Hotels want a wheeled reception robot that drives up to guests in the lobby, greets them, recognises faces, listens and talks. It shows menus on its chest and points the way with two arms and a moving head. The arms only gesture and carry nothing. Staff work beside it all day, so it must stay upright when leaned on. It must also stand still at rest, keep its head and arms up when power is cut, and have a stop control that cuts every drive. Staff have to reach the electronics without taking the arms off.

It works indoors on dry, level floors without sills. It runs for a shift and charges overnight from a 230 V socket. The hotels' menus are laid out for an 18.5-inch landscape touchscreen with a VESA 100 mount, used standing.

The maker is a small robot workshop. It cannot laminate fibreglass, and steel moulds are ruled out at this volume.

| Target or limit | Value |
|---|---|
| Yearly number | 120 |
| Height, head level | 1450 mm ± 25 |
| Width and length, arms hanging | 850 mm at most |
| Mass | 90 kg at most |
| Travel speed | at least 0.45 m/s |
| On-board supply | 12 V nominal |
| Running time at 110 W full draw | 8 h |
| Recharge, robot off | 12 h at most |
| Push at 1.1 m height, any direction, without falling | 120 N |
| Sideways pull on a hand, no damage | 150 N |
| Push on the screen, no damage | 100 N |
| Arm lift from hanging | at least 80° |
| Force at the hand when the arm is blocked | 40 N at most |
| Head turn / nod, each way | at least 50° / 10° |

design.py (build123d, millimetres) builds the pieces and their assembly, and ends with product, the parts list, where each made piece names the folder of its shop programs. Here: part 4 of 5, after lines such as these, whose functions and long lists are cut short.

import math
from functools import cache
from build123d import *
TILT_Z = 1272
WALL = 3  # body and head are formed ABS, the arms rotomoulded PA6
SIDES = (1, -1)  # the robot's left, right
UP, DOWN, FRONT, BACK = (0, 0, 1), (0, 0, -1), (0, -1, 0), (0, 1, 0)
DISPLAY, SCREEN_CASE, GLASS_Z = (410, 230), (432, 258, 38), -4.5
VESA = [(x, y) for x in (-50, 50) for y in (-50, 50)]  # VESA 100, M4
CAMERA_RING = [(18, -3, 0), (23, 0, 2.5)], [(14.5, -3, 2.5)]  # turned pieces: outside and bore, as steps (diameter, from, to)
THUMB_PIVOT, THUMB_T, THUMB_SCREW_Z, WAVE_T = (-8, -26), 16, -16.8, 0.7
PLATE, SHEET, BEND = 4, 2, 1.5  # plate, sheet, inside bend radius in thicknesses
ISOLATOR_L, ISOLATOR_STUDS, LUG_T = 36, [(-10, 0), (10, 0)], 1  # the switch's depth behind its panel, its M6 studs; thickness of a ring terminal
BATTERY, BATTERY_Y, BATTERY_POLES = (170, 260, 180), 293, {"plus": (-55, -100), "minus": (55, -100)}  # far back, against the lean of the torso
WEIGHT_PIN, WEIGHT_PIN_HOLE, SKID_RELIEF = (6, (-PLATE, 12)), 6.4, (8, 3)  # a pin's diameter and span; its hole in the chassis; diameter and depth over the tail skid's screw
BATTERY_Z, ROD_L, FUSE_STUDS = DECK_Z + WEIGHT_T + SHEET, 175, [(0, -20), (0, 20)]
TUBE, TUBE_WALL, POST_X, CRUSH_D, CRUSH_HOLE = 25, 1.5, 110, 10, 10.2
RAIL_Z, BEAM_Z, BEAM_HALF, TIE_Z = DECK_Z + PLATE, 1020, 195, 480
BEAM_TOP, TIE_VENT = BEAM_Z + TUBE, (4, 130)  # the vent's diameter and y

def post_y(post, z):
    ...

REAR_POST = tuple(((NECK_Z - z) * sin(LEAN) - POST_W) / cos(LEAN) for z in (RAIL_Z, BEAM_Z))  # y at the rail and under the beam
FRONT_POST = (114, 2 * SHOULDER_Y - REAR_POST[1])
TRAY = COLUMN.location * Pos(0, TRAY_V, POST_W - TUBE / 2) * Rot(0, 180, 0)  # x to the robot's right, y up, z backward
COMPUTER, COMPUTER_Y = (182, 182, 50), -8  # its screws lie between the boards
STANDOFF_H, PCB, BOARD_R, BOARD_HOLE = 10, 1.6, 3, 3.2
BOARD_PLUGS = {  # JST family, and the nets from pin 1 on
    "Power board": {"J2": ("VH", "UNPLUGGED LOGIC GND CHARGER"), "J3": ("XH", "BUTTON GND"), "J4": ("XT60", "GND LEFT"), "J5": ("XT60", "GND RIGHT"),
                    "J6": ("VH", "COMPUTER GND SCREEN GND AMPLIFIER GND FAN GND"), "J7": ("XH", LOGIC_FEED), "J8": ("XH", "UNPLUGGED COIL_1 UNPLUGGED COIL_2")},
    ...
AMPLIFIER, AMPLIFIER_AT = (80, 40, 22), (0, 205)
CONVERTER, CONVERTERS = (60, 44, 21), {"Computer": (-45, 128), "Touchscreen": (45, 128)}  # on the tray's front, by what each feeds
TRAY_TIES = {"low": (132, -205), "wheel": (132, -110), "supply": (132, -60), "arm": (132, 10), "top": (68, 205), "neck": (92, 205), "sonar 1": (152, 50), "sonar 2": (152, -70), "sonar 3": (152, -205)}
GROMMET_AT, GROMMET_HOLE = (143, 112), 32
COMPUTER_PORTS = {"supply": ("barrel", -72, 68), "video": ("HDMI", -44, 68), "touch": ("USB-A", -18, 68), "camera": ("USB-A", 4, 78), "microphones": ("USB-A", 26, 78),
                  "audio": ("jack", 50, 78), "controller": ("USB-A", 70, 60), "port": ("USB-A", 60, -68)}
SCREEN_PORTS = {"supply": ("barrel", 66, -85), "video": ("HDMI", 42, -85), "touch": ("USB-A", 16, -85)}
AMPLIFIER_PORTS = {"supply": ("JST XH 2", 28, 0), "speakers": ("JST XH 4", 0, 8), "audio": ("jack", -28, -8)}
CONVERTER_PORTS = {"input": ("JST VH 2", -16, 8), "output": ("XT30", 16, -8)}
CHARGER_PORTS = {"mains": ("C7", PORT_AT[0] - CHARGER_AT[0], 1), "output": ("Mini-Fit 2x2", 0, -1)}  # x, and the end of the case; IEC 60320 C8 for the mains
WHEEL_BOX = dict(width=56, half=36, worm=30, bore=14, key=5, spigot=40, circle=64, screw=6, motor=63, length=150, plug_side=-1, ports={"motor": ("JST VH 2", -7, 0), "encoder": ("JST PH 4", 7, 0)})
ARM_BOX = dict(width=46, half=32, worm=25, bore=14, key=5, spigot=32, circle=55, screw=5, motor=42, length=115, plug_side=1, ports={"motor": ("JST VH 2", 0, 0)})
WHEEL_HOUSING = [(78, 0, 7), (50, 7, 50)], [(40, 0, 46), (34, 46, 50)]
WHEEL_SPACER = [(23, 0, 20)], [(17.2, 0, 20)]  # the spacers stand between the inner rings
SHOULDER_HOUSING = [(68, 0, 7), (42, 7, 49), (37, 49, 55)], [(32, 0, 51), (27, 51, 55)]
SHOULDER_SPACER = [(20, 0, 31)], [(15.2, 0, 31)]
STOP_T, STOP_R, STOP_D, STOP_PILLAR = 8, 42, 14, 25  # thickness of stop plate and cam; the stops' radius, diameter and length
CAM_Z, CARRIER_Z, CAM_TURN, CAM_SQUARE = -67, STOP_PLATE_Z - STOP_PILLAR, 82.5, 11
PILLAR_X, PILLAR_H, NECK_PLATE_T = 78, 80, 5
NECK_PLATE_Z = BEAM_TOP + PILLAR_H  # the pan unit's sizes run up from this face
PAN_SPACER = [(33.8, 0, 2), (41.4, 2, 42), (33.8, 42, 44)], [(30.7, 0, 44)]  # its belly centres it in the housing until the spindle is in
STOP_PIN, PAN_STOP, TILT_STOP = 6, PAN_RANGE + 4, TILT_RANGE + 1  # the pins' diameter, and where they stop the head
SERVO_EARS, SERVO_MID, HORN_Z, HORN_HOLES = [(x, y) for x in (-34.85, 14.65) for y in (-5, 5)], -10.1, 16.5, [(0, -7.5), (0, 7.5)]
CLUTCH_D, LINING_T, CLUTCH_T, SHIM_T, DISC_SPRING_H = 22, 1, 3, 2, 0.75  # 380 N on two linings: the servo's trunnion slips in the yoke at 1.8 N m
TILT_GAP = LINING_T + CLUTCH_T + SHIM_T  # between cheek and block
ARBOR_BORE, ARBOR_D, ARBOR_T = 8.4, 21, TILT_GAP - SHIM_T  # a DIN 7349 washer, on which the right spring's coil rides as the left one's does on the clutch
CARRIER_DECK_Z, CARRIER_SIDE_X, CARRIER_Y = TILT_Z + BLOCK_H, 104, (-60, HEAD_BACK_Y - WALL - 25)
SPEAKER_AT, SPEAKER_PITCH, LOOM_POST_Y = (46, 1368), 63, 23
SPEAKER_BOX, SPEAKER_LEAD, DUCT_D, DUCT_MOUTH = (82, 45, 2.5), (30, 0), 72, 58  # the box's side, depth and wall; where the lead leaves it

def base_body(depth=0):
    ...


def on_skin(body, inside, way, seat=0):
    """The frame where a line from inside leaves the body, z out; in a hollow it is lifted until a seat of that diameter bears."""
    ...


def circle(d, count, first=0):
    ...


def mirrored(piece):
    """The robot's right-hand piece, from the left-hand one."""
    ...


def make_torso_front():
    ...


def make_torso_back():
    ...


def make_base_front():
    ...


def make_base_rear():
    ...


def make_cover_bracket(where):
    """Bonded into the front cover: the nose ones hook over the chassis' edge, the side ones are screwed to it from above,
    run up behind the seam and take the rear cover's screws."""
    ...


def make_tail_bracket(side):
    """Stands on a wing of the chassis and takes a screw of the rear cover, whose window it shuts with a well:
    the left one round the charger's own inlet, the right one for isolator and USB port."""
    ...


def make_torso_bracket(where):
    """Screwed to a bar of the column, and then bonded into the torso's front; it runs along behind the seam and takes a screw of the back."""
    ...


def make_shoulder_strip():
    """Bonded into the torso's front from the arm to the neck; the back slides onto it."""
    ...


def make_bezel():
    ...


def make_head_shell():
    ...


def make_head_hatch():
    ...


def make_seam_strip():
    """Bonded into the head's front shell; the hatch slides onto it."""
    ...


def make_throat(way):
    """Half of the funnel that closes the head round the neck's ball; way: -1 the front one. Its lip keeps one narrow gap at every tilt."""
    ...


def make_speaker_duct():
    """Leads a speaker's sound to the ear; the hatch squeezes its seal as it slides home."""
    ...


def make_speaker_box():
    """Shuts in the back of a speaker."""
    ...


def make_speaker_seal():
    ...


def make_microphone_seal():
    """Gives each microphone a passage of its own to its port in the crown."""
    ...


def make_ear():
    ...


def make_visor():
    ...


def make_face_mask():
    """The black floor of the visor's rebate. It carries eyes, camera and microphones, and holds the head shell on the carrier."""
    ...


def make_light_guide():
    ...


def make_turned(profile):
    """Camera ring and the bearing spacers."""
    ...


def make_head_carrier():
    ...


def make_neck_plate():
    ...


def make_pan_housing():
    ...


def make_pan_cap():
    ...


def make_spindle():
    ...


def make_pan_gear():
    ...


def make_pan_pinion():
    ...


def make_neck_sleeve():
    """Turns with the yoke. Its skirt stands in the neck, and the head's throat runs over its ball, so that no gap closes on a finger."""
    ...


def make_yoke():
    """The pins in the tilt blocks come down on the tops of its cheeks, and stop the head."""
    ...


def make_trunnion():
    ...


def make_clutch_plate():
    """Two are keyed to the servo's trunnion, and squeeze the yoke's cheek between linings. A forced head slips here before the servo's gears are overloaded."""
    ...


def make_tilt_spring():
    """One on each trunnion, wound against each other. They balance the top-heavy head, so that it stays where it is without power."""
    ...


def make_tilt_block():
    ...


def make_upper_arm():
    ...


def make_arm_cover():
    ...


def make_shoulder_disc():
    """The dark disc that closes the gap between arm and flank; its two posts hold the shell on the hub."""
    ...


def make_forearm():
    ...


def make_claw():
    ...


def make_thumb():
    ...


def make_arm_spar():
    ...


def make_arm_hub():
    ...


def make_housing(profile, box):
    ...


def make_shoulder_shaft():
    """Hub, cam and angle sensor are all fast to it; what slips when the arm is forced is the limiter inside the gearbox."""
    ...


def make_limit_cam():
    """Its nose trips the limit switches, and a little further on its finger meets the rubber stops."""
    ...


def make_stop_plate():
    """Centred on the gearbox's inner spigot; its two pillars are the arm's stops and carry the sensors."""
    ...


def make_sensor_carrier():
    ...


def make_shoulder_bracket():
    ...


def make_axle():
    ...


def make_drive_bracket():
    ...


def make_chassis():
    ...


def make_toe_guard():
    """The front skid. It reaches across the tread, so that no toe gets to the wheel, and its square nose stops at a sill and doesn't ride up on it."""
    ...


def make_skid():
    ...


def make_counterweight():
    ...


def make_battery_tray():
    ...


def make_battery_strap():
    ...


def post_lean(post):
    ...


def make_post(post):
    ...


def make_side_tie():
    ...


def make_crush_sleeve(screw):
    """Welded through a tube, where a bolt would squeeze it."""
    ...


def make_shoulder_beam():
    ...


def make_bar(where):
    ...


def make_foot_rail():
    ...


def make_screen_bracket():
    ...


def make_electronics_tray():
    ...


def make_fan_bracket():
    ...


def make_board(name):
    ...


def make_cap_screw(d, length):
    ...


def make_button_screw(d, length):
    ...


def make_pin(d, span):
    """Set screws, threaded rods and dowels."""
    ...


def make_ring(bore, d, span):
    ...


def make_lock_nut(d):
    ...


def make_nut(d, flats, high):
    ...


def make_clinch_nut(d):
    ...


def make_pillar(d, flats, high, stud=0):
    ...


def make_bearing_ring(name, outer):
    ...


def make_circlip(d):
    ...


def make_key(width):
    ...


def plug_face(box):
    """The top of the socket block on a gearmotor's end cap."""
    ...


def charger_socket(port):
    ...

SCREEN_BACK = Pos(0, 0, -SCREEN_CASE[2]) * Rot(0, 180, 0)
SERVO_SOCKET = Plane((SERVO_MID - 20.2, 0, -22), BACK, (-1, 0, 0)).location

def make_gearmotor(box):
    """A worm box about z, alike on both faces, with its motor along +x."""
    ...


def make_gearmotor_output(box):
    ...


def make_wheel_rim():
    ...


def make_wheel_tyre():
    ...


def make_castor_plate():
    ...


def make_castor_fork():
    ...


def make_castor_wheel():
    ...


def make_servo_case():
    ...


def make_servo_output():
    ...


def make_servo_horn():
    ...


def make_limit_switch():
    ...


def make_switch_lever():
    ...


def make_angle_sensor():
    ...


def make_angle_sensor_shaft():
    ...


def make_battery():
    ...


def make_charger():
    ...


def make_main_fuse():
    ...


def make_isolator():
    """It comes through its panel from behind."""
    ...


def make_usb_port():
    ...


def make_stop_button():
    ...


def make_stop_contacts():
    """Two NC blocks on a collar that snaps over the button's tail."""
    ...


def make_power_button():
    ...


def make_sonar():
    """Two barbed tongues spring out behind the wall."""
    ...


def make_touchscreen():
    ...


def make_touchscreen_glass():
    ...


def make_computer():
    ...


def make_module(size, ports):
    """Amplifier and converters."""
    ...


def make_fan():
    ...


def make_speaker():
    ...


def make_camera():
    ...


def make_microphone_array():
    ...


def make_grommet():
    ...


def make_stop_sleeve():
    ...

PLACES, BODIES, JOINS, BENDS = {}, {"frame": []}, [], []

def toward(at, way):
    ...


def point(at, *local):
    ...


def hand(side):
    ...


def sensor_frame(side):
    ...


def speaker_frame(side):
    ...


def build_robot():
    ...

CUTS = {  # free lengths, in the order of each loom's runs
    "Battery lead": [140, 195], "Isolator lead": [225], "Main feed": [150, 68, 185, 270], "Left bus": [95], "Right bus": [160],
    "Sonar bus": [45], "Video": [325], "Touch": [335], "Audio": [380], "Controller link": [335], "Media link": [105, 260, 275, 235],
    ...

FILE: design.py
COLOURS = {"GND": "black", "+5V": "red", "+7V4": "orange", "BUS_A": "white", "BUS_B": "blue", "HALL_B": "green", "WHEEL_B": "blue", "ARM_B": "blue", "SPEAKER_1-": "grey", "SPEAKER_2-": "grey"}
SIDEWAYS = (1, 0, 0)
LOOMS, LOOMS_AFTER = [], "Battery strap-1"


def on_tray(side, x, y, z):
    return point(TRAY, -side * x, y, z)


class Loom:
    """One harness. Those on the frame are laid before the shells go on; what a shell carries is plugged in as it is fitted."""

    def __init__(self, name, after=LOOMS_AFTER, **plugs):
        """plugs: (board, reference) for each end on a board."""
        self.nets = {end: BOARD_PLUGS.get(board[:-2], {}).get(ref, ("", ""))[1].split() for end, (board, ref) in plugs.items()}
        self.ends = {end: {"board": board, "ref": ref, "keyed": "label"} for end, (board, ref) in plugs.items()}
        self.name, self.holds, self.runs, self.wires, self.cables, self.cuts = name, {}, [], [], [], iter(CUTS.get(name, ()))
        LOOMS.append({"name": name, "after": after, "ends": self.ends, "holds": self.holds, "runs": self.runs, "wires": self.wires, "cables": self.cables})

    def end(self, name, copy, by, place, out, row=SIDEWAYS, **more):
        """place, out and row: in the copy's own frame."""
        piece, number = copy.rsplit("-", 1)
        at = PLACES[piece][int(number) - 1]
        self.ends[name] = {"on": copy, "by": by, "at": point(at, *place), "out": toward(at, out), "row": toward(at, row), **more}

    def socket(self, name, unit, port):
        ports, face = {"Computer": (COMPUTER_PORTS, Pos(0, 0, COMPUTER[2])), "Amplifier": (AMPLIFIER_PORTS, Pos(0, 0, AMPLIFIER[2])), "Touchscreen": (SCREEN_PORTS, SCREEN_BACK)}[unit]
        kind, x, y = ports[port]
        self.end(name, f"{unit}-1", kind, point(face, x, y, 0), toward(face, UP))

    def plug(self, name, copy, face, kind, x=0, y=0):
        self.end(name, copy, kind, point(face, x, y, 0), toward(face, UP), toward(face, SIDEWAYS))

    def converter(self, name, number, port):
        self.plug(name, f"Converter-{number}", Pos(0, 0, CONVERTER[2]), *CONVERTER_PORTS[port])

    def lead(self, end, name, after, pins, at, out, row, mated=LOOMS_AFTER, body="frame"):
        """A module's own lead, which is wired on the bench and meets this loom in a plug pair; out: the way this loom leaves the pair."""
        lead = Loom(name, after)
        for loom, key, other, way in ((self, end, f"{name}.plug", 1), (lead, "plug", f"{self.name}.{end}", -1)):
            loom.ends[key] = {"by": f"JST SM {pins}", "at": list(at), "out": [way * v for v in out], "row": list(row), "body": body, "mates": other, "after": mated, "keyed": "label"}
        return lead

    def wire_through(self, plug, pins, end, lead, size, amps, *far_ends, colour="yellow"):
        """From a board's plug through a plug pair; far_ends: (the lead's end, how many of the wires it takes)."""
        self.wire(plug, pins, end, size, amps, colour)
        lead.nets["plug"], first = [self.nets[plug][pin - 1] for pin in pins], 1
        for far, count in far_ends:
            lead.wire("plug", range(first, first + count), far, size, amps, colour)
            first += count

    def tie(self, name, copy, at, along, **more):
        self.holds[name] = {"tie": copy, "at": list(at), "along": list(along), **more}

    def tray_ties(self, side, radius, *names):
        for name in names:
            self.tie(name, "Electronics tray-1", on_tray(side, *TRAY_TIES[name], SHEET + radius), toward(TRAY, BACK))

    def post_tie(self, name, which, side, z, radius, face="outer"):
        post, (x, y) = {"Front": FRONT_POST, "Rear": REAR_POST}[which], {"outer": (side, 0), "inner": (-side, 0), "back": (0, 1)}[face]
        at = Pos(side * POST_X, post_y(post, z), z) * Rot(post_lean(post), 0, 0)
        self.tie(name, f"{which} post-{SIDES.index(side) + 1}", point(at, x * (TUBE / 2 + radius), y * (TUBE / 2 + radius), 0), toward(at, UP))

    def run(self, *via, cover=None):
        way = [item for stop in via[:-1] for item in ((stop, next(self.cuts, 0)) if isinstance(stop, str) else (list(stop),))] + [via[-1]]
        self.runs.append({"via": way, "cover": cover} if cover else way)

    def cores(self, plug, pins, colour, first=1):
        return [(net := self.nets[plug][pin - 1], str(pin), str(k), COLOURS.get(net, colour)) for k, pin in enumerate(pins, first)]

    def wire(self, plug, pins, far, size, amps, colour="yellow", far_net=None, first=1):
        """From those pins of a board's plug to the far end's, from its pin "first" on; far_net: what its board calls the live net."""
        for net, pin, far_pin, shade in self.cores(plug, pins, colour, first):
            self.wires.append([f"{net}>{far_net}" if far_net and net not in COLOURS else net, f"{plug}.{pin}", f"{far}.{far_pin}", f"{size} {shade}", amps])

    def cable(self, plug, pins, far, kind, amps):
        self.cables.append({"kind": kind, "from": plug, "to": far, "cores": [[*core, amps] for core in self.cores(plug, pins, "yellow")]})

    def ready_made(self, kind, d, start, end, amps):
        self.cables.append({"kind": kind, "d": d, "from": start, "to": end, "amps": amps})


def wire_supply():
    heavy, pole = "6 mm2 silicone", lambda name: (*BATTERY_POLES[name], BATTERY[2] + 5)
    loom = Loom("Battery lead")
    loom.end("plus", "Battery-1", "ring M6", pole("plus"), (-1, 0, 0), UP)
    loom.end("fuse", "Main fuse-1", "ring M5", (*FUSE_STUDS[0], 16), SIDEWAYS, UP)
    loom.post_tie("post", "Rear", -1, 185, 4)
    loom.run("plus", (-118, 205, 245), "post", "fuse", cover="sleeve")
    loom.wires.append(["BAT", "plus.1", "fuse.1", f"{heavy} red", 20])

    loom = Loom("Isolator lead")
    loom.end("fuse", "Main fuse-1", "ring M5", (*FUSE_STUDS[1], 16), BACK, UP)
    loom.end("switch", "Isolator-1", "ring M6", (*ISOLATOR_STUDS[1], -ISOLATOR_L), (0.6, 0.8, 0), DOWN)
    loom.run("fuse", (-196, 270, 120), (-190, 330, 165), "switch", cover="sleeve")
    loom.wires.append(["BAT", "fuse.1", "switch.1", f"{heavy} red", 20])

    loom = Loom("Main feed", board=("Power board-1", "J1"))
    loom.end("minus", "Battery-1", "ring M6", pole("minus"), (-0.8, 0.6, 0), UP)
    loom.end("switch", "Isolator-1", "ring M6", (*ISOLATOR_STUDS[0], -ISOLATOR_L), BACK, DOWN)
    loom.post_tie("hip", "Rear", -1, 400, 6.5, "inner")
    loom.post_tie("post", "Rear", -1, 335, 6.5, "inner")
    loom.run("board", "hip", "post", cover="braid")
    loom.run("post", "minus")
    loom.run("post", (-100, 268, 272), (-135, 285, 225), "switch", cover="sleeve")
    loom.wires += [["GND", "board.1", "minus.1", f"{heavy} black", 20], ["BAT", "board.2", "switch.1", f"{heavy} red", 20]]

def wire_wheel(side, k, driver):
    loom = Loom(f"{hand(side).title()} wheel", bridge=(driver, "J2"), counter=(driver, "J5"), power=("Power board-1", "J2" if side > 0 else "J3"))
    for name, port in WHEEL_BOX["ports"].items():
        loom.plug(name, f"Wheel gearmotor-{k}", plug_face(WHEEL_BOX), *port)
    loom.tray_ties(side, 4.5, "wheel", "low")
    loom.post_tie("rear", "Rear", side, 392, 4.8)
    loom.post_tie("front", "Front", side, 305, 4.2)
    for plug, far in (("bridge", "motor"), ("counter", "encoder")):
        loom.run(plug, "wheel")
        loom.run("front", far)
    loom.run("wheel", "low", on_tray(side, 132, -245, 9), "rear", "front", cover="braid")
    loom.run("power", on_tray(side, 110, -170, 35), "low")
    loom.wire("bridge", (1, 2), "motor", "AWG16", 4)
    loom.cable("counter", (1, 2, 3, 4), "encoder", "4x0.14 screened cable", 0.02)
    if side > 0:
        loom.plug("charger", "Charger-1", charger_socket("output"), CHARGER_PORTS["output"][0])
        loom.post_tie("foot", "Front", side, 160, 2.8)
        loom.run("front", "foot", "charger")
        loom.wire("power", (1, 2), "charger", "AWG22", 0.2)
        loom.wire("power", (3, 4), "charger", "AWG16", 8, "red", first=3)
    else:
        lead = loom.lead("button", "Power button lead", "Panel nut-4", 2, (-130, 90, 240), UP, BACK, "@base rear")
        lead.end("button", "Power button-1", "screw", (0, 0, -32), DOWN, pitch=9)
        loom.run("front", "button", cover="twisted")
        lead.run("plug", (-150, 140, 160), "button", cover="twisted")
        loom.wire_through("power", (1, 2), "button", lead, "AWG22", 0.01, ("button", 2))


def wire_shoulder(side, k, driver):
    plugs = {"power": ("Power board-1", "J7"), "logic": ("Controller-1", "J1")} if side > 0 else {"power": ("Power board-1", "J6"), "coils": ("Power board-1", "J8")}
    loom = Loom(f"{hand(side).title()} shoulder", bridge=(driver, "J3"), inputs=(driver, "J6"), **plugs)
    loom.plug("motor", f"Arm gearmotor-{k}", plug_face(ARM_BOX), *ARM_BOX["ports"]["motor"])
    lead = loom.lead("sensors", f"{hand(side).title()} sensor lead", f"Switch lever-{2 * k}", 7, (side * 129, post_y(FRONT_POST, 868), 868), DOWN, BACK)
    lead.end("angle", f"Angle sensor-{k}", "solder", (17.5, 0, -2.25), SIDEWAYS, BACK, pitch=5)
    loom.tray_ties(side, 3, "supply")
    loom.tray_ties(side, 5.5, "arm")
    loom.holds["split"] = {"at": on_tray(side, GROMMET_AT[0] + 4, GROMMET_AT[1] + 3, -40), "along": toward(TRAY, DOWN)}
    loom.post_tie("post", "Front", side, 828, 2.8)
    loom.run("power", on_tray(side, 108, -115, 45), "supply", "arm")
    loom.run("bridge", on_tray(side, 95, -40, 70), "arm")
    loom.run("inputs", on_tray(side, 105, -15, 30), "arm")
    loom.run("arm", on_tray(side, 138, 78, 38), on_tray(side, GROMMET_AT[0] + 4, GROMMET_AT[1] + 3, 0), "split", "motor")
    loom.run("split", "post", "sensors")
    loom.cable("bridge", (1, 2), "motor", "2x0.75 screened cable", 2)
    lead.run("plug", "angle")
    for n, s in enumerate(SIDES, 1):
        switch_end(lead, f"limit {n}", 2 * k - 2 + n)
        lead.run("plug", *[point(sensor_frame(side), 50, s * 15, CAM_Z)] * (s == side), f"limit {n}", cover="twisted")
    loom.wire_through("inputs", range(1, 8), "sensors", lead, "AWG26", 0.01, ("angle", 3), ("limit 1", 2), ("limit 2", 2))
    if side > 0:
        loom.run("arm", "logic")
        loom.wire("power", (1, 2, 3, 4), "logic", "AWG26", 0.01)
        loom.wire("power", (5, 6, 7, 8), "logic", "AWG22", 1.5, first=5)
        return
    loom.tray_ties(side, 2.6, "top")
    fan = loom.lead("fan", "Fan lead", "Fan-1", 2, (-70, 180, 968), FRONT, SIDEWAYS)
    fan.end("fan", "Fan-1", "lead", (40, -24, 20), SIDEWAYS, UP)
    fan.run("plug", "fan", cover="twisted")
    loom.run("arm", on_tray(side, 116, 150, 8), "top", "fan", cover="braid")
    loom.run("top", "Amplifier")
    for n, (unit, amps) in enumerate(zip(CONVERTERS, (3.2, 1.9)), 1):
        loom.converter(unit, n, "input")
        loom.run("split", unit, cover="twisted")
        loom.wire("power", (2 * n - 1, 2 * n), unit, "AWG20", amps, "red")
    loom.socket("Amplifier", "Amplifier", "supply")
    loom.wire("power", (5, 6), "Amplifier", "AWG22", 1, "red")
    loom.wire_through("power", (7, 8), "fan", fan, "AWG22", 0.2, ("fan", 2), colour="red")
    stop = loom.lead("stop", "Stop button lead", "Stop contacts-1", 4, (-POST_X, 124, 1040), DOWN, SIDEWAYS, "@torso back")
    loom.post_tie("beam", "Rear", side, 990, 2, "back")
    loom.run("coils", on_tray(side, 112, -105, 30), "supply")
    loom.run("top", "beam", "stop")
    for n, s in enumerate(SIDES, 1):
        stop.end(f"contact {n}", "Stop contacts-1", "screw", (0, s * 10, -47), DOWN, pitch=28)
        stop.run("plug", (-115, 175 - s * 8, 1085), f"contact {n}", cover="twisted")
    loom.wire_through("coils", (1, 2, 3, 4), "stop", stop, "AWG22", 0.1, ("contact 1", 2), ("contact 2", 2))


def switch_end(loom, name, number, out=FRONT):
    """The common lug and the one that opens."""
    loom.end(name, f"Limit switch-{number}", "solder", (0, -9.3, 0), out, pitch=16)


def wire_sonars(side, k):
    loom = Loom(f"{hand(side).title()} sonars", board=("Sonar board-1", f"J{k + 1}"))
    loom.tray_ties(side, 2, "sonar 1", "sonar 2", "sonar 3")
    loom.post_tie("chest", "Front", side, 790, 1.2)
    loom.post_tie("rear", "Rear", side, 432, 1.8, "back")
    loom.post_tie("front", "Front", side, 295, 1.2, "inner")
    loom.run("board", on_tray(side, 120, 80, 60), "sonar 1", cover="braid")
    loom.run("sonar 1", "sonar 2", "sonar 3", "rear", cover="braid")
    loom.run("sonar 1", on_tray(side, GROMMET_AT[0] + 5, GROMMET_AT[1] - 8, 0), "chest", "belly", cover="twisted")
    loom.run("sonar 1", "back", cover="twisted")
    loom.run("rear", (side * 78, 226, 385), "front", (side * 80, -30, 275), "nose", cover="twisted")
    loom.run("rear", (side * 140, 225, 400), (side * 146, 130, 362), "tail", cover="twisted")
    for n, name in enumerate(("belly", "back", "nose")):
        loom.end(name, f"Sonar-{2 * n + k}", "JST PH 3", (0, 0, -22), DOWN)
        loom.wire("board", range(3 * n + 1, 3 * n + 4), name, "AWG26", 0.02)
    # The rear cover's leads part at its seam, where a hand reaches them as soon as it is drawn back.
    lead = loom.lead("tail", f"{hand(side).title()} tail lead", f"Sonar-{6 + k}", 3, (side * 146, 120, 300), UP, BACK, "@base rear")
    lead.end("sonar", f"Sonar-{6 + k}", "JST PH 3", (0, 0, -22), DOWN)
    wall = on_skin(base_body(WALL), (0, 290, 240), (side, 0, 0))
    lead.holds["wall"] = {"by": "tape", "on": "Base rear-1", "at": point(wall, 0, 0, -1.6), "along": toward(wall, SIDEWAYS)}
    lead.run("plug", (side * 195, 180, 190), "wall", "sonar", cover="twisted")
    loom.wire_through("board", (10, 11, 12), "tail", lead, "AWG26", 0.02, ("sonar", 3))


def wire_links():
    for side, k in zip(SIDES, (1, 2)):
        driver, name = f"Motor driver-{3 - k}", hand(side).title()
        loom = Loom(f"{name} feed", power=("Power board-1", f"J{k + 3}"), driver=(driver, "J1"))
        loom.run("power", "driver")
        loom.wire("power", (1, 2), "driver", "AWG14 silicone", 6, "red", "+12V")
        loom = Loom(f"{name} bus", controller=("Controller-1", f"J{k + 2}"), driver=(driver, "J4"))
        loom.run("controller", "driver", cover="twisted")
        loom.wire("controller", (1, 2, 3), "driver", "AWG26", 0.05)
        wire_wheel(side, k, driver)
        wire_shoulder(side, k, driver)
        wire_sonars(side, k)
    loom = Loom("Sonar bus", controller=("Controller-1", "J5"), sonars=("Sonar board-1", "J1"))
    loom.run("controller", "sonars", cover="twisted")
    loom.wire("controller", (1, 2, 3), "sonars", "AWG24", 0.2)
    loom.wires.append(["+5V>FEED", "controller.4", "sonars.4", "AWG24 red", 0.2])


def wire_computer():
    def link(name, port, kind, d, **plugs):
        loom = Loom(name, **plugs)
        loom.socket("computer", "Computer", port)
        loom.ready_made(kind, d, "computer", "unit", 0.5 if port == "port" else 0.05)
        return loom

    for n, (unit, amps) in enumerate(zip(CONVERTERS, (2.9, 1.7)), 1):
        loom = Loom(f"{unit} supply")
        loom.converter("converter", n, "output")
        loom.socket("unit", unit, "supply")
        if unit == "Touchscreen":
            loom.post_tie("post", "Front", -1, 860, 2.2, "inner")
        loom.run("converter", *loom.holds, "unit", cover="twisted")
        loom.wires += [["+12V", "converter.2", "unit.1", "AWG20 red", amps], ["GND", "converter.1", "unit.2", "AWG20 black", amps]]
    for name, kind, d in (("video", "HDMI cable", 5.5), ("touch", "USB cable", 4)):
        loom = link(name.title(), name, kind, d)
        loom.socket("unit", "Touchscreen", name)
        loom.run("computer", "unit")
    loom = link("Audio", "audio", "screened audio cable", 3)
    loom.socket("unit", "Amplifier", "audio")
    loom.run("computer", on_tray(1, 48, 170, -95), on_tray(1, 40, 255, 0), on_tray(1, 32, 225, 72), "unit")
    loom = link("Controller link", "controller", "USB cable", 4, unit=("Controller-1", "J2"))
    loom.run("computer", on_tray(1, 105, 95, -105), on_tray(1, GROMMET_AT[0] - 8, GROMMET_AT[1], 0), on_tray(1, 112, 125, 80), "unit")
    loom = link("Media link", "port", "USB cable", 4)
    loom.end("unit", "USB port-1", "USB-A", (0, 0, -26), DOWN)
    loom.post_tie("front", "Front", 1, 580, 2.2, "inner")
    loom.post_tie("rear", "Rear", 1, 412, 2.2, "inner")
    loom.post_tie("low", "Rear", -1, 300, 2.2, "back")
    loom.run("computer", "front", "rear", (0, 262, 350), "low", (-122, 290, 170), "unit")


def servo_lead(loom, plug, number):
    loom.plug("servo", f"Servo-{number}", SERVO_SOCKET, "JST PH 3")
    loom.wire(plug, (1, 2, 3), "servo", "AWG24 silicone", 0.8)


def wire_neck():
    loom = Loom("Neck", board=("Controller-1", "J6"))
    lead = loom.lead("switches", "Pan switch lead", "Switch lever-6", 4, (96, 60, 1092), BACK, UP)
    loom.tray_ties(1, 2, "neck")
    loom.tie("rear", "Neck pillar-2", (PILLAR_X, REAR_POST[1] + 8.4, BEAM_TOP + 25), UP)
    servo_lead(loom, "board", 1)
    loom.run("board", "neck", (82, 125, 1030), "rear", (35, 126, 1135), "servo")
    loom.run("rear", "switches")
    lead.run("plug", "front 1")
    lead.run("front 1", (40, -34, 1056), (-40, -34, 1056), "front 2", cover="twisted")
    for side, k in zip(SIDES, (1, 2)):
        lead.tie(f"front {k}", f"Neck pillar-{2 * k - 1}", (side * PILLAR_X, FRONT_POST[1] + 8.4, BEAM_TOP + 25), UP, after=LOOMS_AFTER)
        switch_end(lead, f"limit {k}", 4 + k, (0, -0.6, -0.8 * side))
        lead.run(f"front {k}", f"limit {k}")
    loom.wire_through("board", (4, 5, 6, 7), "switches", lead, "AWG26", 0.01, ("limit 1", 2), ("limit 2", 2))


def wire_head():
    loom = Loom("Head", head=("Controller-1", "J7"), **{f"eye {k}": (f"Eye board-{k}", "J1") for k in (1, 2)})
    loom.socket("amplifier", "Amplifier", "speakers")
    loom.nets["amplifier"] = [f"SPEAKER_{k}{pole}" for k in (1, 2) for pole in "+-"]
    loom.tray_ties(1, 3.8, "top")
    loom.tie("beam", "Shoulder beam-2", (50, FRONT_POST[1] + TUBE / 2 + 4.6, BEAM_Z + TUBE / 2), SIDEWAYS)
    loom.tie("post", f"Pillar M5-{len(PLACES['Pillar M5'])}", (0, LOOM_POST_Y - 8.6, CARRIER_DECK_Z + 20), UP)
    loom.post_tie("chest", "Front", 1, 900, 3.5, "inner")
    loom.run("head", "top")
    loom.run("amplifier", on_tray(1, 30, 178, 40), "top")
    loom.run("top", (75, 110, 985), (80, 30, 1020), "beam", cover="braid")
    loom.run("beam", (0, 0, NECK_PLATE_Z - 25), (0, 0, TILT_Z), "post", cover="braid")  # a loose braid: the wires twist in it, and it bears on the carrier's edge
    loom.run("chest", (84, 35, 990), "beam")
    servo_lead(loom, "head", 2)
    for side, k in zip(SIDES, (1, 2)):
        lead = loom.lead(f"speaker {k}", f"{hand(side).title()} speaker lead", f"Speaker-{k}", 2, (side * 30, 36, 1386), (-0.48 * side, -0.36, -0.8), (-0.6 * side, 0.8, 0), body="head")
        lead.ends["plug"]["fitted_in_place"] = True  # once the lead is through the box, whose hole is then sealed with silicone
        lead.end("speaker", f"Speaker-{k}", "solder", (*SPEAKER_LEAD, -14), DOWN, BACK, pitch=10)
        lead.run("plug", point(speaker_frame(side), *SPEAKER_LEAD, -SPEAKER_BOX[1]), "speaker", cover="twisted")
        loom.ends[f"eye {k}"]["after"] = "@face"
        loom.run("post", f"speaker {k}", cover="twisted")
        loom.run("post", (side * 55, -35, 1365), f"eye {k}", cover="twisted")
        loom.wire("head", range(3 * k + 1, 3 * k + 4), f"eye {k}", "AWG24 silicone", 0.6, far_net="EYE")
        loom.wire_through("amplifier", (2 * k - 1, 2 * k), f"speaker {k}", lead, "AWG24 silicone", 0.7, ("speaker", 2), colour="white")
    loom.run("post", (70, -12, 1350), "servo")
    loom.end("camera", "Camera-1", "JST ZH 5", (0, 0, -6.5), DOWN, after="@face")
    loom.end("microphones", "Microphone array-1", "JST ZH 5", (0, 7, 4.5), BACK, after="@face")
    for name, via in (("camera", (0, -55, 1364)), ("microphones", (0, -30, 1425))):
        loom.socket(f"{name} port", "Computer", name)
        loom.run(f"{name} port", "chest")
        loom.run("post", via, name)
        loom.ready_made("USB robot cable", 3.5, f"{name} port", name, 0.2)


def harnesses():
    wire_supply()
    wire_links()
    wire_computer()
    wire_neck()
    wire_head()
    return LOOMS


# ---------------------------------------------------------------- the list of pieces
WHITE, BLACK, POWDER = "white paint", "black plastic", "dark grey paint"
STEEL, ALU_SHEET, ALU_BAR = "mild steel S235", "aluminium 5052-H32", "aluminium 6061-T6"
PITCHES = {3: 0.5, 4: 0.7, 5: 0.8, 6: 1, 7: 0.75, 22: 1.5}
WHEEL_RPM, WHEEL_TORQUE = 60, 3  # a 3000 rpm motor on a single-start worm, whose lead angle of 3.4 degrees holds the robot at rest
WHEEL_MOTOR = f"worm gear motor 12 V 50 W, 50:1, {WHEEL_RPM} rpm, {WHEEL_TORQUE} N m, self-locking, hollow output 14, with Hall encoder and JST sockets"
ARM_MOTOR = "worm gear motor 12 V 20 W, 400:1, 7.5 rpm, 9 N m, self-locking, hollow output 14 behind a built-in torque limiter set to 9 N m, JST socket"
WHEEL = "drive wheel 165 x 40, rubber on aluminium, keyed bore 17"
CASTOR = "swivel castor 75 x 25, non-marking polyurethane, 100 high, plate 60 x 60, 60 kg"
SERVO = "metal-geared serial-bus servo 40 x 20, 7.4 V, 270 deg, 3.2 N m, reports angle and load, JST socket"
SWITCH = "limit microswitch 20 x 10 with sprung roller lever, 5 A, solder lugs"
STOP = "latching mushroom stop button 22 mm, with two NC contact blocks"
POT = "rotary potentiometer 16 mm, 10k linear, conductive plastic, D shaft, M7"
MONITOR = "open-frame touchscreen 18.5 inch, 12 V 20 W, VESA 100"


def made(name, material, finish, **more):
    return name, {"folder": name.lower().replace(" ", "_"), "material": material, "finish": finish, **more}


def bought(name, sold_as, **more):
    return name, {"bought": sold_as, **more}


def thread(d, start, end, at=(0, 0), male=False):
    return {"male": male, "d": d, "pitch": PITCHES[d], "from": [*at, start], "to": [*at, end]}


def tapped(d, points, start, end):
    return [thread(d, start, end, at) for at in points]


def box_threads(box):
    return [t for s in SIDES for t in tapped(box["screw"], circle(box["circle"], 4, 45), s * box["width"] / 2, s * (box["width"] / 2 - 12))]


PIECES = dict([
    made("Torso front", "ABS", WHITE),
    made("Torso back", "ABS", WHITE),
    made("Base front", "ABS", WHITE),
    made("Base rear", "ABS", WHITE),
    made("Head shell", "ABS", WHITE),
    made("Head hatch", "ABS", WHITE),
    made("Bezel", "ABS", WHITE),
    made("Neck sleeve", "PA12", WHITE),
    made("Thumb", "PA12", WHITE),
    made("Seam strip", "PA12", "white plastic"),
    made("Throat front", "PA12", WHITE),
    made("Throat rear", "PA12", WHITE),
    made("Shoulder strip left", "PA12", "white plastic"),
    made("Shoulder strip right", "PA12", "white plastic"),
    made("Upper arm left", "PA6", WHITE),
    made("Upper arm right", "PA6", WHITE),
    made("Forearm left", "PA6", WHITE),
    made("Forearm right", "PA6", WHITE),
    made("Ear left", "PA12", WHITE),
    made("Ear right", "PA12", WHITE),
    made("Arm cover left", "PA12", WHITE),
    made("Arm cover right", "PA12", WHITE),
    made("Claw left", "PA12", WHITE),
    made("Claw right", "PA12", WHITE),
    made("Shoulder disc left", "PA12", "dark grey plastic"),
    made("Shoulder disc right", "PA12", "dark grey plastic"),
    made("Visor", "acrylic", "#46506a clear"),
    made("Face mask", "PA12", "#05060a plastic"),
    made("Light guide", "resin", "#28c8ff plastic"),
    made("Camera ring", "ABS", BLACK),
    made("Nose bracket left", "PA12", "grey plastic"),
    made("Nose bracket right", "PA12", "grey plastic"),
    made("Side bracket left", "PA12", "grey plastic"),
    made("Side bracket right", "PA12", "grey plastic"),
    made("Tail bracket left", "PA12", "grey plastic"),
    made("Tail bracket right", "PA12", "grey plastic"),
    made("Chest bracket left", "PA12", "grey plastic"),
    made("Chest bracket right", "PA12", "grey plastic"),
    made("Hip bracket left", "PA12", "grey plastic"),
    made("Hip bracket right", "PA12", "grey plastic"),
    made("Sensor carrier", "PA12", "grey plastic"),
    made("Speaker box", "PA12", "grey plastic"),
    made("Speaker duct left", "PA12", "grey plastic"),
    made("Speaker duct right", "PA12", "grey plastic"),
    made("Speaker seal", "foam", "black rubber"),
    made("Microphone seal", "foam", "black rubber"),
    made("Chassis", STEEL, POWDER),
    made("Drive bracket", STEEL, POWDER),
    made("Battery tray", STEEL, POWDER),
    made("Battery strap", STEEL, POWDER),
    made("Side tie", STEEL, POWDER),
    made("Shoulder beam", STEEL, POWDER),
    made("Foot rail", STEEL, POWDER),
    made("Front post", STEEL, POWDER),
    made("Rear post", STEEL, POWDER),
    made("Chest bar", STEEL, POWDER),
    made("Hip bar", STEEL, POWDER),
    made("Shoulder bracket", "structural steel S355", POWDER),
    made("Crush sleeve M5", STEEL, POWDER),
    made("Crush sleeve M6", STEEL, POWDER),
    made("Stop plate", "structural steel S355", "zinc steel"),
    made("Limit cam", "structural steel S355", "zinc steel"),
    made("Axle", "steel C45", "blackened steel"),
    made("Shoulder shaft", "alloy steel 42CrMo4", "blackened steel"),
    made("Trunnion", "steel C45", "blackened steel"),
    made("Screen bracket", ALU_SHEET, "aluminium"),
    made("Electronics tray", ALU_SHEET, "aluminium"),
    made("Fan bracket", ALU_SHEET, "aluminium"),
    made("Neck plate", ALU_SHEET, "aluminium"),
    made("Pan cap", ALU_SHEET, "aluminium"),
    made("Yoke", ALU_SHEET, "aluminium"),
    made("Head carrier", ALU_SHEET, "aluminium"),
    made("Wheel housing", ALU_BAR, "aluminium"),
    made("Shoulder housing", ALU_BAR, "aluminium"),
    made("Wheel spacer", ALU_BAR, "aluminium"),
    made("Shoulder spacer", ALU_BAR, "aluminium"),
    made("Pan spacer", ALU_BAR, "aluminium"),
    made("Pan housing", ALU_BAR, "aluminium"),
    made("Spindle", ALU_BAR, "aluminium"),
    made("Pan gear", ALU_BAR, "aluminium"),
    made("Tilt block", ALU_BAR, "aluminium"),
    made("Arm hub", ALU_BAR, "aluminium"),
    made("Arm spar", ALU_BAR, "aluminium"),
    made("Pan pinion", "acetal (POM)", "white plastic"),
    made("Skid", "acetal (POM)", BLACK),
    made("Toe guard left", "PA12", BLACK),
    made("Toe guard right", "PA12", BLACK),
    made("Clutch plate", STEEL, "zinc steel"),
    made("Tilt spring", "spring steel", "steel", flexible=True),
    made("Counterweight", STEEL, POWDER),
    made("Power board", "FR4", "blue plastic"),
    made("Motor driver", "FR4", "blue plastic"),
    made("Controller", "FR4", "blue plastic"),
    made("Sonar board", "FR4", "blue plastic"),
    made("Eye board", "FR4", "blue plastic"),
    bought("Wheel gearmotor", WHEEL_MOTOR, material="aluminium", finish="#4a5a70 paint", grams=2300, threads=box_threads(WHEEL_BOX)),
    bought("Wheel gearmotor output", WHEEL_MOTOR, material="steel", finish="steel", grams=128),
    bought("Arm gearmotor", ARM_MOTOR, material="aluminium", finish="#4a5a70 paint", grams=1100, threads=box_threads(ARM_BOX)),
    bought("Arm gearmotor output", ARM_MOTOR, material="steel", finish="steel", grams=94),
    bought("Wheel rim", WHEEL, material="aluminium", finish="aluminium", grams=420),
    bought("Wheel tyre", WHEEL, material="rubber", finish="black rubber", grams=360),
    bought("Castor plate", CASTOR, material="zinc steel", finish="zinc steel", grams=153),
    bought("Castor fork", CASTOR, material="zinc steel", finish="zinc steel", grams=194),
    bought("Castor wheel", CASTOR, material="rubber", finish="grey", grams=87),
    bought("Servo", SERVO, material="pa6, glass-filled", finish=BLACK, grams=63.8),
    bought("Servo output", SERVO, material="brass", finish="brass", grams=1.2, threads=[thread(3, 15.4, 9.4)]),
    bought("Servo horn", "round servo horn, 25-tooth spline", material="aluminium", finish="aluminium", grams=3, threads=tapped(3, HORN_HOLES, HORN_Z, HORN_Z - 2.5)),
    bought("Limit switch", SWITCH, material="pbt", finish=BLACK, grams=2),
    bought("Switch lever", SWITCH, material="stainless spring steel", finish="steel", grams=0.3, flexible=True),
    bought("Angle sensor", POT, material="zinc steel", finish="zinc steel", grams=6.5, threads=[thread(7, 1, 7, male=True)]),
    bought("Angle sensor shaft", POT, material="aluminium", finish="aluminium", grams=1.6),
    bought("Sensor nut", "panel nut M7x0.75", material="brass", finish="nickel", grams=0.8, threads=[thread(7, 0, 2)]),
    bought("Battery", "LiFePO4 battery 12.8 V 75 Ah with BMS (protection, balancing, thermistor), M6 terminals", material="LiFePO4 cells and ABS", finish="dark grey plastic", grams=10000, threads=[thread(6, BATTERY[2] + 5, BATTERY[2] + 16, at, True) for at in BATTERY_POLES.values()]),
    bought("Charger", "double-insulated LiFePO4 battery charger 230 V to 14.4 V 8 A in a closed case, with fuse, C8 inlet and a drive interlock contact that opens on mains", material="ABS", finish=BLACK, grams=600),
    bought("Main fuse", "MIDI fuse 30 A 32 V in its holder, M5 studs", material="pa6", finish=BLACK, grams=45, threads=[thread(5, 16, 27, at, True) for at in FUSE_STUDS]),
    bought("Isolator", "battery isolator switch 22 mm, 12 V 100 A, M6 studs", material="pa6", finish="red plastic", grams=85, threads=[thread(22, 0, 11, male=True), *(thread(6, -ISOLATOR_L, -ISOLATOR_L - 11, at, True) for at in ISOLATOR_STUDS)]),
    bought("USB port", "USB-A panel socket 22 mm", material="pa6", finish=BLACK, grams=18, threads=[thread(22, -13, 0, male=True)]),
    bought("Stop button", STOP, material="pa6", finish="red plastic", grams=28, threads=[thread(22, -13, 0, male=True)]),
    bought("Stop contacts", STOP, material="pa6", finish="grey plastic", grams=28),
    bought("Power button", "momentary push button 22 mm, 12 V 3 A", material="stainless steel", finish="steel", grams=30, threads=[thread(22, -13, 0, male=True)]),
    bought("Panel nut", "ring nut M22x1.5", material="pa6", finish="grey plastic", grams=3, threads=[thread(22, 0, 6)]),
    bought("Sonar", "ultrasonic sensor 40 kHz with driver, 5 V, clip-in 19 mm", material="ABS", finish=WHITE, grams=12),
    bought("Touchscreen", MONITOR, material="steel", finish="dark grey paint", grams=2900, threads=tapped(4, VESA, -SCREEN_CASE[2], 10 - SCREEN_CASE[2])),
    bought("Touchscreen glass", MONITOR, material="glass", finish="#55a8f8 plastic", grams=480),
    bought("Computer", "fanless Mini-ITX computer with Wi-Fi and gamepad receiver, 12 V 35 W", material="aluminium", finish="black paint", grams=1300, threads=tapped(4, VESA, 0, 10)),
    bought("Amplifier", "class D stereo amplifier module 12 V, 2 x 22 W", material="aluminium", finish="aluminium", grams=90),
    bought("Converter", "buck-boost converter module, 9 to 18 V in, 12 V 5 A out, regulated to 2%", material="aluminium", finish="aluminium", grams=95),
    bought("Fan", "axial fan 80 x 80 x 25, 12 V 2 W, 64 m3/h", material="pbt", finish=BLACK, grams=74),
    bought("Speaker", "full-range loudspeaker 78 x 78 x 34, 4 ohm, 22 W peak", material="steel", finish=BLACK, grams=178),
    bought("Camera", "USB camera module 1280 x 720, 25 frames a second, 5 V", material="FR4", finish=BLACK, grams=14),
    bought("Microphone array", "USB array of four microphones on a rubber base, 5 V", material="ABS", finish=BLACK, grams=16),
    bought("Bearing 6203 outer", "BEARING 6203"),
    bought("Bearing 6203 inner", "BEARING 6203"),
    bought("Bearing 6002 outer", "BEARING 6002"),
    bought("Bearing 6002 inner", "BEARING 6002"),
    bought("Bearing 608 outer", "BEARING 608"),
    bought("Bearing 608 inner", "BEARING 608"),
    bought("Bearing 6806 outer", "ball bearing 6806-2RS 30 x 42 x 7", material="bearing steel", finish="steel", grams=16),
    bought("Bearing 6806 inner", "ball bearing 6806-2RS 30 x 42 x 7", material="bearing steel", finish="steel", grams=9),
    bought("Circlip 10", "shaft circlip DIN 471 10 x 1", material="spring steel", finish="blackened steel", grams=0.4, flexible=True),
    bought("Circlip 15", "shaft circlip DIN 471 15 x 1", material="spring steel", finish="blackened steel", grams=0.7, flexible=True),
    bought("Circlip 17", "shaft circlip DIN 471 17 x 1", material="spring steel", finish="blackened steel", grams=0.8, flexible=True),
    bought("Key 5", "parallel key DIN6885 A 5 x 5 x 20, steel C45", material="steel", finish="steel", grams=3.7),
    bought("Axle washer", "large washer 6.4 x 24 x 2", material="steel", finish="zinc steel", grams=6.5),
    bought("Tilt shim", "spacer ring 8 x 12 x 2", material="steel", finish="steel", grams=1),
    bought("Tilt spacer", "spacer ring 8 x 12 x 6", material="steel", finish="steel", grams=3),
    bought("Spring arbor", "thick washer DIN 7349 8.4 x 21 x 4", material="steel", finish="zinc steel", grams=9),
    bought("Clutch lining", "friction washer 8.2 x 22 x 1", material="phenolic laminate", finish="brown plastic", grams=0.5),
    bought("Disc spring", "disc spring DIN 2093 B 16, 16 x 8.2 x 0.6, free 1.05, 380 N at 0.75", material="spring steel", finish="blackened steel", grams=0.7),
    bought("Stop sleeve", "rubber buffer sleeve 14 x 12", material="rubber", finish="black rubber", grams=1),
    bought("Grommet", "open rubber grommet for a 32 hole in 2 mm sheet, bore 26", material="rubber", finish="black rubber", grams=3.5),
    bought("Pillar M5", "hexagon standoff M5 x 25, male-female", material="steel", finish="zinc steel", grams=10, threads=[thread(5, 0, -8, male=True), thread(5, 25, 12.5)]),
    bought("Stop pillar", "hexagon standoff M6 x 25, male-female", material="steel", finish="zinc steel", grams=16, threads=[thread(6, 0, -STOP_T, male=True), thread(6, STOP_PILLAR, STOP_PILLAR - 15)]),
    bought("Pan stop", "hexagon standoff M4 x 15, tapped through", material="steel", finish="zinc steel", grams=3.6, threads=[thread(4, 0, 15)]),
    bought("Servo pillar", "hexagon standoff M3 x 20, male-female", material="brass", finish="brass", grams=4, threads=[thread(3, 0, -6, male=True), thread(3, 20, 12.5)]),
    bought("Neck pillar", "hexagon standoff M6 x 80, female-female", material="steel", finish="zinc steel", grams=85, threads=[thread(6, 0, 15), thread(6, PILLAR_H, PILLAR_H - 15)]),
    bought("Wave washer", "light wave spring washer 4.3 x 12 x 0.25, free 1.6, 25 N at 0.7", material="spring steel", finish="steel", grams=0.2),
    bought("Washer M6", "ISO7089 M6"),
    bought("Trip pin", "coiled spring pin 4 x 24, 4.25 free, for a drilled hole", material="spring steel", finish="blackened steel", grams=1.4),
    bought("Gear pin", "coiled spring pin 6 x 28, 6.25 free, for a drilled hole", material="spring steel", finish="blackened steel", grams=4.5),
    bought("Tilt stop", "coiled spring pin 6 x 20, 6.25 free, for a drilled hole", material="spring steel", finish="blackened steel", grams=3.2),
    bought("Locating pin", "coiled spring pin 6 x 16, 6.25 free, for a drilled hole", material="spring steel", finish="blackened steel", grams=2.6),
    bought("Battery rod", f"ROD M6x{ROD_L}"),
    bought("Set screw M3x5", "ISO4026 M3x5"),
    bought("Board standoff", "STANDOFF M3x10"),
    bought("Insert M2.5", "INSERT M2.5x3"),
    bought("Insert M4", "INSERT M4x8"),
    bought("Insert M5", "INSERT M5x10"),
    bought("Clinch nut M4", "CLINCH M4"),
    bought("Clinch nut M5", "CLINCH M5"),
    bought("Clinch nut M6", "CLINCH M6"),
    bought("Lock nut M3", "ISO10511 M3"),
    bought("Lock nut M4", "ISO10511 M4"),
    bought("Lock nut M5", "ISO7040 M5"),
    bought("Lock nut M6", "ISO7040 M6"),
    bought("Lock nut M8", "ISO7040 M8"),
    bought("Lock nut M12", "ISO7040 M12"),
    bought("Nut M6", "ISO4032 M6"),
    bought("Washer M3", "ISO7089 M3"),
    bought("Washer M12", "ISO7089 M12"),
    bought("Button screw M2.5x5", "ISO7380 M2.5x5"),
    bought("Button screw M3x6", "ISO7380 M3x6"),
    bought("Button screw M3x8", "ISO7380 M3x8"),
    bought("Button screw M3x10", "ISO7380 M3x10"),
    bought("Button screw M3x12", "ISO7380 M3x12"),
    bought("Button screw M4x8", "ISO7380 M4x8"),
    bought("Button screw M4x10", "ISO7380 M4x10"),
    bought("Button screw M5x12", "ISO7380 M5x12"),
    bought("Button screw M5x16", "ISO7380 M5x16"),
    bought("Button screw M6x16", "ISO7380 M6x16"),
    bought("Button screw M8x16, thread lock", "ISO7380 M8x16"),
    bought("Button screw M8x20", "ISO7380 M8x20"),
    bought("Cap screw M2x10", "ISO4762 M2x10"),
    bought("Cap screw M4x10", "ISO4762 M4x10"),
    bought("Cap screw M4x20", "ISO4762 M4x20"),
    bought("Cap screw M4x30", "ISO4762 M4x30"),
    bought("Cap screw M4x35", "ISO4762 M4x35"),
    bought("Cap screw M5x20", "ISO4762 M5x20"),
    bought("Cap screw M5x30", "ISO4762 M5x30"),
    bought("Cap screw M5x35", "ISO4762 M5x35"),
    bought("Cap screw M6x12", "ISO4762 M6x12"),
    bought("Cap screw M6x20", "ISO4762 M6x20"),
    bought("Cap screw M6x35", "ISO4762 M6x35"),
    bought("Cap screw M6x40", "ISO4762 M6x40"),
    bought("Tapping screw 2.2x13", "TAPPING 2.2x13"),
    bought("Tapping screw 2.9x9.5", "TAPPING 2.9x9.5"),
    bought("Tapping screw 2.9x13", "TAPPING 2.9x13"),
    bought("Tapping screw 3.9x25", "TAPPING 3.9x25"),
    bought("Tapping screw 3.9x32", "TAPPING 3.9x32"),
])


def hinge(name, on, moves, at, axis, **more):
    return {"name": name, "type": "hinge", "on": on, "moves": moves, "at": list(at), "axis": list(axis), **more}


def copies(name, piece):
    return [at * piece for at in PLACES[name]]


if __name__ == "__main__":
    order = build_robot()
    assembly = Compound(children=[
        *copies("Torso front", make_torso_front()),  # Torso front
        *copies("Torso back", make_torso_back()),  # Torso back
        *copies("Base front", make_base_front()),  # Base front
        *copies("Base rear", make_base_rear()),  # Base rear
        *copies("Head shell", make_head_shell()),  # Head shell
        *copies("Head hatch", make_head_hatch()),  # Head hatch
        *copies("Bezel", make_bezel()),  # Bezel
        *copies("Neck sleeve", make_neck_sleeve()),  # Neck sleeve
        *copies("Thumb", make_thumb()),  # Thumb
        *copies("Seam strip", make_seam_strip()),  # Seam strip
        *copies("Throat front", make_throat(-1)),  # Throat front
        *copies("Throat rear", make_throat(1)),  # Throat rear
        *copies("Shoulder strip left", make_shoulder_strip()),  # Shoulder strip left
        *copies("Shoulder strip right", mirrored(make_shoulder_strip())),  # Shoulder strip right
        *copies("Upper arm left", make_upper_arm()),  # Upper arm left
        *copies("Upper arm right", mirrored(make_upper_arm())),  # Upper arm right
        *copies("Forearm left", make_forearm()),  # Forearm left
        *copies("Forearm right", mirrored(make_forearm())),  # Forearm right
        *copies("Ear left", make_ear()),  # Ear left
        *copies("Ear right", mirrored(make_ear())),  # Ear right
        *copies("Arm cover left", make_arm_cover()),  # Arm cover left
        *copies("Arm cover right", mirrored(make_arm_cover())),  # Arm cover right
        *copies("Claw left", make_claw()),  # Claw left
        *copies("Claw right", mirrored(make_claw())),  # Claw right
        *copies("Shoulder disc left", make_shoulder_disc()),  # Shoulder disc left
        *copies("Shoulder disc right", mirrored(make_shoulder_disc())),  # Shoulder disc right
        *copies("Visor", make_visor()),  # Visor
        *copies("Face mask", make_face_mask()),  # Face mask
        *copies("Light guide", make_light_guide()),  # Light guide
        *copies("Camera ring", make_turned(CAMERA_RING)),  # Camera ring
        *copies("Nose bracket left", make_cover_bracket("nose")),  # Nose bracket left
        *copies("Nose bracket right", mirrored(make_cover_bracket("nose"))),  # Nose bracket right
        *copies("Side bracket left", make_cover_bracket("side")),  # Side bracket left
        *copies("Side bracket right", mirrored(make_cover_bracket("side"))),  # Side bracket right
        *copies("Tail bracket left", make_tail_bracket(1)),  # Tail bracket left
        *copies("Tail bracket right", make_tail_bracket(-1)),  # Tail bracket right
        *copies("Chest bracket left", make_torso_bracket("chest")),  # Chest bracket left
        *copies("Chest bracket right", mirrored(make_torso_bracket("chest"))),  # Chest bracket right
        *copies("Hip bracket left", make_torso_bracket("hip")),  # Hip bracket left
        *copies("Hip bracket right", mirrored(make_torso_bracket("hip"))),  # Hip bracket right
        *copies("Sensor carrier", make_sensor_carrier()),  # Sensor carrier
        *copies("Speaker box", make_speaker_box()),  # Speaker box
        *copies("Speaker duct left", make_speaker_duct()),  # Speaker duct left
        *copies("Speaker duct right", mirrored(make_speaker_duct())),  # Speaker duct right
        *copies("Speaker seal", make_speaker_seal()),  # Speaker seal
        *copies("Microphone seal", make_microphone_seal()),  # Microphone seal
        *copies("Chassis", make_chassis()),  # Chassis
        *copies("Drive bracket", make_drive_bracket()),  # Drive bracket
        *copies("Counterweight", make_counterweight()),  # Counterweight
        *copies("Battery tray", make_battery_tray()),  # Battery tray
        *copies("Battery strap", make_battery_strap()),  # Battery strap
        *copies("Side tie", make_side_tie()),  # Side tie
        *copies("Shoulder beam", make_shoulder_beam()),  # Shoulder beam
        *copies("Foot rail", make_foot_rail()),  # Foot rail
        *copies("Front post", make_post(FRONT_POST)),  # Front post
        *copies("Rear post", make_post(REAR_POST)),  # Rear post
        *copies("Chest bar", make_bar("chest")),  # Chest bar
        *copies("Hip bar", make_bar("hip")),  # Hip bar
        *copies("Shoulder bracket", make_shoulder_bracket()),  # Shoulder bracket
        *copies("Crush sleeve M5", make_crush_sleeve(5)),  # Crush sleeve M5
        *copies("Crush sleeve M6", make_crush_sleeve(6)),  # Crush sleeve M6
        *copies("Stop plate", make_stop_plate()),  # Stop plate
        *copies("Limit cam", make_limit_cam()),  # Limit cam
        *copies("Axle", make_axle()),  # Axle
        *copies("Shoulder shaft", make_shoulder_shaft()),  # Shoulder shaft

        *copies("Trunnion", make_trunnion()),  # Trunnion
        *copies("Screen bracket", make_screen_bracket()),  # Screen bracket
        *copies("Electronics tray", make_electronics_tray()),  # Electronics tray
        *copies("Fan bracket", make_fan_bracket()),  # Fan bracket
        *copies("Neck plate", make_neck_plate()),  # Neck plate
        *copies("Pan cap", make_pan_cap()),  # Pan cap
        *copies("Yoke", make_yoke()),  # Yoke
        *copies("Head carrier", make_head_carrier()),  # Head carrier
        *copies("Wheel housing", make_housing(WHEEL_HOUSING, WHEEL_BOX)),  # Wheel housing
        *copies("Shoulder housing", make_housing(SHOULDER_HOUSING, ARM_BOX)),  # Shoulder housing
        *copies("Wheel spacer", make_turned(WHEEL_SPACER)),  # Wheel spacer
        *copies("Shoulder spacer", make_turned(SHOULDER_SPACER)),  # Shoulder spacer
        *copies("Pan spacer", make_turned(PAN_SPACER)),  # Pan spacer
        *copies("Pan housing", make_pan_housing()),  # Pan housing
        *copies("Spindle", make_spindle()),  # Spindle
        *copies("Pan gear", make_pan_gear()),  # Pan gear
        *copies("Tilt block", make_tilt_block()),  # Tilt block
        *copies("Arm hub", make_arm_hub()),  # Arm hub
        *copies("Arm spar", make_arm_spar()),  # Arm spar
        *copies("Pan pinion", make_pan_pinion()),  # Pan pinion
        *copies("Skid", make_skid()),  # Skid
        *copies("Toe guard left", make_toe_guard()),  # Toe guard left
        *copies("Toe guard right", mirrored(make_toe_guard())),  # Toe guard right
        *copies("Clutch plate", make_clutch_plate()),  # Clutch plate
        *copies("Tilt spring", make_tilt_spring()),  # Tilt spring
        *copies("Power board", make_board("Power board")),  # Power board
        *copies("Motor driver", make_board("Motor driver")),  # Motor driver
        *copies("Controller", make_board("Controller")),  # Controller
        *copies("Sonar board", make_board("Sonar board")),  # Sonar board
        *copies("Eye board", make_board("Eye board")),  # Eye board
        *copies("Wheel gearmotor", make_gearmotor(WHEEL_BOX)),  # Wheel gearmotor
        *copies("Wheel gearmotor output", make_gearmotor_output(WHEEL_BOX)),  # Wheel gearmotor output
        *copies("Arm gearmotor", make_gearmotor(ARM_BOX)),  # Arm gearmotor
        *copies("Arm gearmotor output", make_gearmotor_output(ARM_BOX)),  # Arm gearmotor output
        *copies("Wheel rim", make_wheel_rim()),  # Wheel rim
        *copies("Wheel tyre", make_wheel_tyre()),  # Wheel tyre
        *copies("Castor plate", make_castor_plate()),  # Castor plate
        *copies("Castor fork", make_castor_fork()),  # Castor fork
        *copies("Castor wheel", make_castor_wheel()),  # Castor wheel
        *copies("Servo", make_servo_case()),  # Servo
        *copies("Servo output", make_servo_output()),  # Servo output
        *copies("Servo horn", make_servo_horn()),  # Servo horn
        *copies("Limit switch", make_limit_switch()),  # Limit switch
        *copies("Switch lever", make_switch_lever()),  # Switch lever
        *copies("Angle sensor", make_angle_sensor()),  # Angle sensor
        *copies("Angle sensor shaft", make_angle_sensor_shaft()),  # Angle sensor shaft
        *copies("Sensor nut", make_nut(7, 10, 2)),  # Sensor nut
        *copies("Battery", make_battery()),  # Battery
        *copies("Charger", make_charger()),  # Charger
        *copies("Main fuse", make_main_fuse()),  # Main fuse
        *copies("Isolator", make_isolator()),  # Isolator
        *copies("USB port", make_usb_port()),  # USB port
        *copies("Stop button", make_stop_button()),  # Stop button
        *copies("Stop contacts", make_stop_contacts()),  # Stop contacts
        *copies("Power button", make_power_button()),  # Power button
        *copies("Panel nut", make_ring(22, 29, (0, 6))),  # Panel nut
        *copies("Sonar", make_sonar()),  # Sonar
        *copies("Touchscreen", make_touchscreen()),  # Touchscreen
        *copies("Touchscreen glass", make_touchscreen_glass()),  # Touchscreen glass
        *copies("Computer", make_computer()),  # Computer
        *copies("Amplifier", make_module(AMPLIFIER, AMPLIFIER_PORTS)),  # Amplifier
        *copies("Converter", make_module(CONVERTER, CONVERTER_PORTS)),  # Converter
        *copies("Fan", make_fan()),  # Fan
        *copies("Speaker", make_speaker()),  # Speaker
        *copies("Camera", make_camera()),  # Camera
        *copies("Microphone array", make_microphone_array()),  # Microphone array
        *copies("Bearing 6203 outer", make_bearing_ring("6203", True)),  # Bearing 6203 outer
        *copies("Bearing 6203 inner", make_bearing_ring("6203", False)),  # Bearing 6203 inner
        *copies("Bearing 6002 outer", make_bearing_ring("6002", True)),  # Bearing 6002 outer
        *copies("Bearing 6002 inner", make_bearing_ring("6002", False)),  # Bearing 6002 inner
        *copies("Bearing 608 outer", make_bearing_ring("608", True)),  # Bearing 608 outer
        *copies("Bearing 608 inner", make_bearing_ring("608", False)),  # Bearing 608 inner
        *copies("Bearing 6806 outer", make_bearing_ring("6806", True)),  # Bearing 6806 outer
        *copies("Bearing 6806 inner", make_bearing_ring("6806", False)),  # Bearing 6806 inner
        *copies("Circlip 10", make_circlip(10)),  # Circlip 10
        *copies("Circlip 15", make_circlip(15)),  # Circlip 15
        *copies("Circlip 17", make_circlip(17)),  # Circlip 17
        *copies("Key 5", make_key(5)),  # Key 5
        *copies("Axle washer", make_ring(6.4, 24, (0, 2))),  # Axle washer
        *copies("Tilt shim", make_ring(8.1, 12, (0, SHIM_T))),  # Tilt shim
        *copies("Tilt spacer", make_ring(8.1, 12, (0, TILT_GAP))),  # Tilt spacer
        *copies("Spring arbor", make_ring(ARBOR_BORE, ARBOR_D, (0, ARBOR_T))),  # Spring arbor
        *copies("Clutch lining", make_ring(8.2, CLUTCH_D, (0, LINING_T))),  # Clutch lining
        *copies("Disc spring", make_ring(8.2, 16, (0, DISC_SPRING_H))),  # Disc spring
        *copies("Stop sleeve", make_stop_sleeve()),  # Stop sleeve
        *copies("Grommet", make_grommet()),  # Grommet
        *copies("Pillar M5", make_pillar(5, 8, 25, 8)),  # Pillar M5
        *copies("Stop pillar", make_pillar(6, 10, STOP_PILLAR, STOP_T)),  # Stop pillar
        *copies("Pan stop", make_nut(4, 7, 15)),  # Pan stop
        *copies("Servo pillar", make_pillar(3, 5.5, 20, 6)),  # Servo pillar
        *copies("Neck pillar", make_pillar(6, 13, PILLAR_H)),  # Neck pillar
        *copies("Wave washer", make_ring(4.3, 12, (0, WAVE_T))),  # Wave washer
        *copies("Washer M6", make_ring(6.4, 12, (0, 1.6))),  # Washer M6
        *copies("Trip pin", make_pin(4, (0, 24))),  # Trip pin
        *copies("Gear pin", make_pin(STOP_PIN, (0, 28))),  # Gear pin
        *copies("Tilt stop", make_pin(STOP_PIN, (-20, 0))),  # Tilt stop
        *copies("Locating pin", make_pin(*WEIGHT_PIN)),  # Locating pin
        *copies("Battery rod", make_pin(6, (-ROD_L, 0))),  # Battery rod
        *copies("Set screw M3x5", make_pin(3, (-5, 0))),  # Set screw M3x5
        *copies("Board standoff", make_ring(3, 4.2, (0, STANDOFF_H))),  # Board standoff
        *copies("Insert M2.5", make_ring(2.5, 3.5, (-3, 0))),  # Insert M2.5
        *copies("Insert M4", make_ring(4, 5, (-8, 0))),  # Insert M4
        *copies("Insert M5", make_ring(5, 6, (-10, 0))),  # Insert M5
        *copies("Clinch nut M4", make_clinch_nut(4)),  # Clinch nut M4
        *copies("Clinch nut M5", make_clinch_nut(5)),  # Clinch nut M5
        *copies("Clinch nut M6", make_clinch_nut(6)),  # Clinch nut M6
        *copies("Lock nut M3", make_lock_nut(3)),  # Lock nut M3
        *copies("Lock nut M4", make_lock_nut(4)),  # Lock nut M4
        *copies("Lock nut M5", make_lock_nut(5)),  # Lock nut M5
        *copies("Lock nut M6", make_lock_nut(6)),  # Lock nut M6
        *copies("Lock nut M8", make_lock_nut(8)),  # Lock nut M8
        *copies("Lock nut M12", make_lock_nut(12)),  # Lock nut M12
        *copies("Nut M6", make_nut(6, 10, 5.2)),  # Nut M6
        *copies("Washer M3", make_ring(3.2, 7, (0, 0.5))),  # Washer M3
        *copies("Washer M12", make_ring(13, 24, (0, 2.5))),  # Washer M12
        *copies("Button screw M2.5x5", make_button_screw(2.5, 5)),  # Button screw M2.5x5
        *copies("Button screw M3x6", make_button_screw(3, 6)),  # Button screw M3x6
        *copies("Button screw M3x8", make_button_screw(3, 8)),  # Button screw M3x8
        *copies("Button screw M3x10", make_button_screw(3, 10)),  # Button screw M3x10
        *copies("Button screw M3x12", make_button_screw(3, 12)),  # Button screw M3x12
        *copies("Button screw M4x8", make_button_screw(4, 8)),  # Button screw M4x8
        *copies("Button screw M4x10", make_button_screw(4, 10)),  # Button screw M4x10
        *copies("Button screw M5x12", make_button_screw(5, 12)),  # Button screw M5x12
        *copies("Button screw M5x16", make_button_screw(5, 16)),  # Button screw M5x16
        *copies("Button screw M6x16", make_button_screw(6, 16)),  # Button screw M6x16
        *copies("Button screw M8x16, thread lock", make_button_screw(8, 16)),  # Button screw M8x16, thread lock
        *copies("Button screw M8x20", make_button_screw(8, 20)),  # Button screw M8x20
        *copies("Cap screw M2x10", make_cap_screw(2, 10)),  # Cap screw M2x10
        *copies("Cap screw M4x10", make_cap_screw(4, 10)),  # Cap screw M4x10
        *copies("Cap screw M4x20", make_cap_screw(4, 20)),  # Cap screw M4x20
        *copies("Cap screw M4x30", make_cap_screw(4, 30)),  # Cap screw M4x30
        *copies("Cap screw M4x35", make_cap_screw(4, 35)),  # Cap screw M4x35
        *copies("Cap screw M5x20", make_cap_screw(5, 20)),  # Cap screw M5x20
        *copies("Cap screw M5x30", make_cap_screw(5, 30)),  # Cap screw M5x30
        *copies("Cap screw M5x35", make_cap_screw(5, 35)),  # Cap screw M5x35
        *copies("Cap screw M6x12", make_cap_screw(6, 12)),  # Cap screw M6x12
        *copies("Cap screw M6x20", make_cap_screw(6, 20)),  # Cap screw M6x20
        *copies("Cap screw M6x35", make_cap_screw(6, 35)),  # Cap screw M6x35
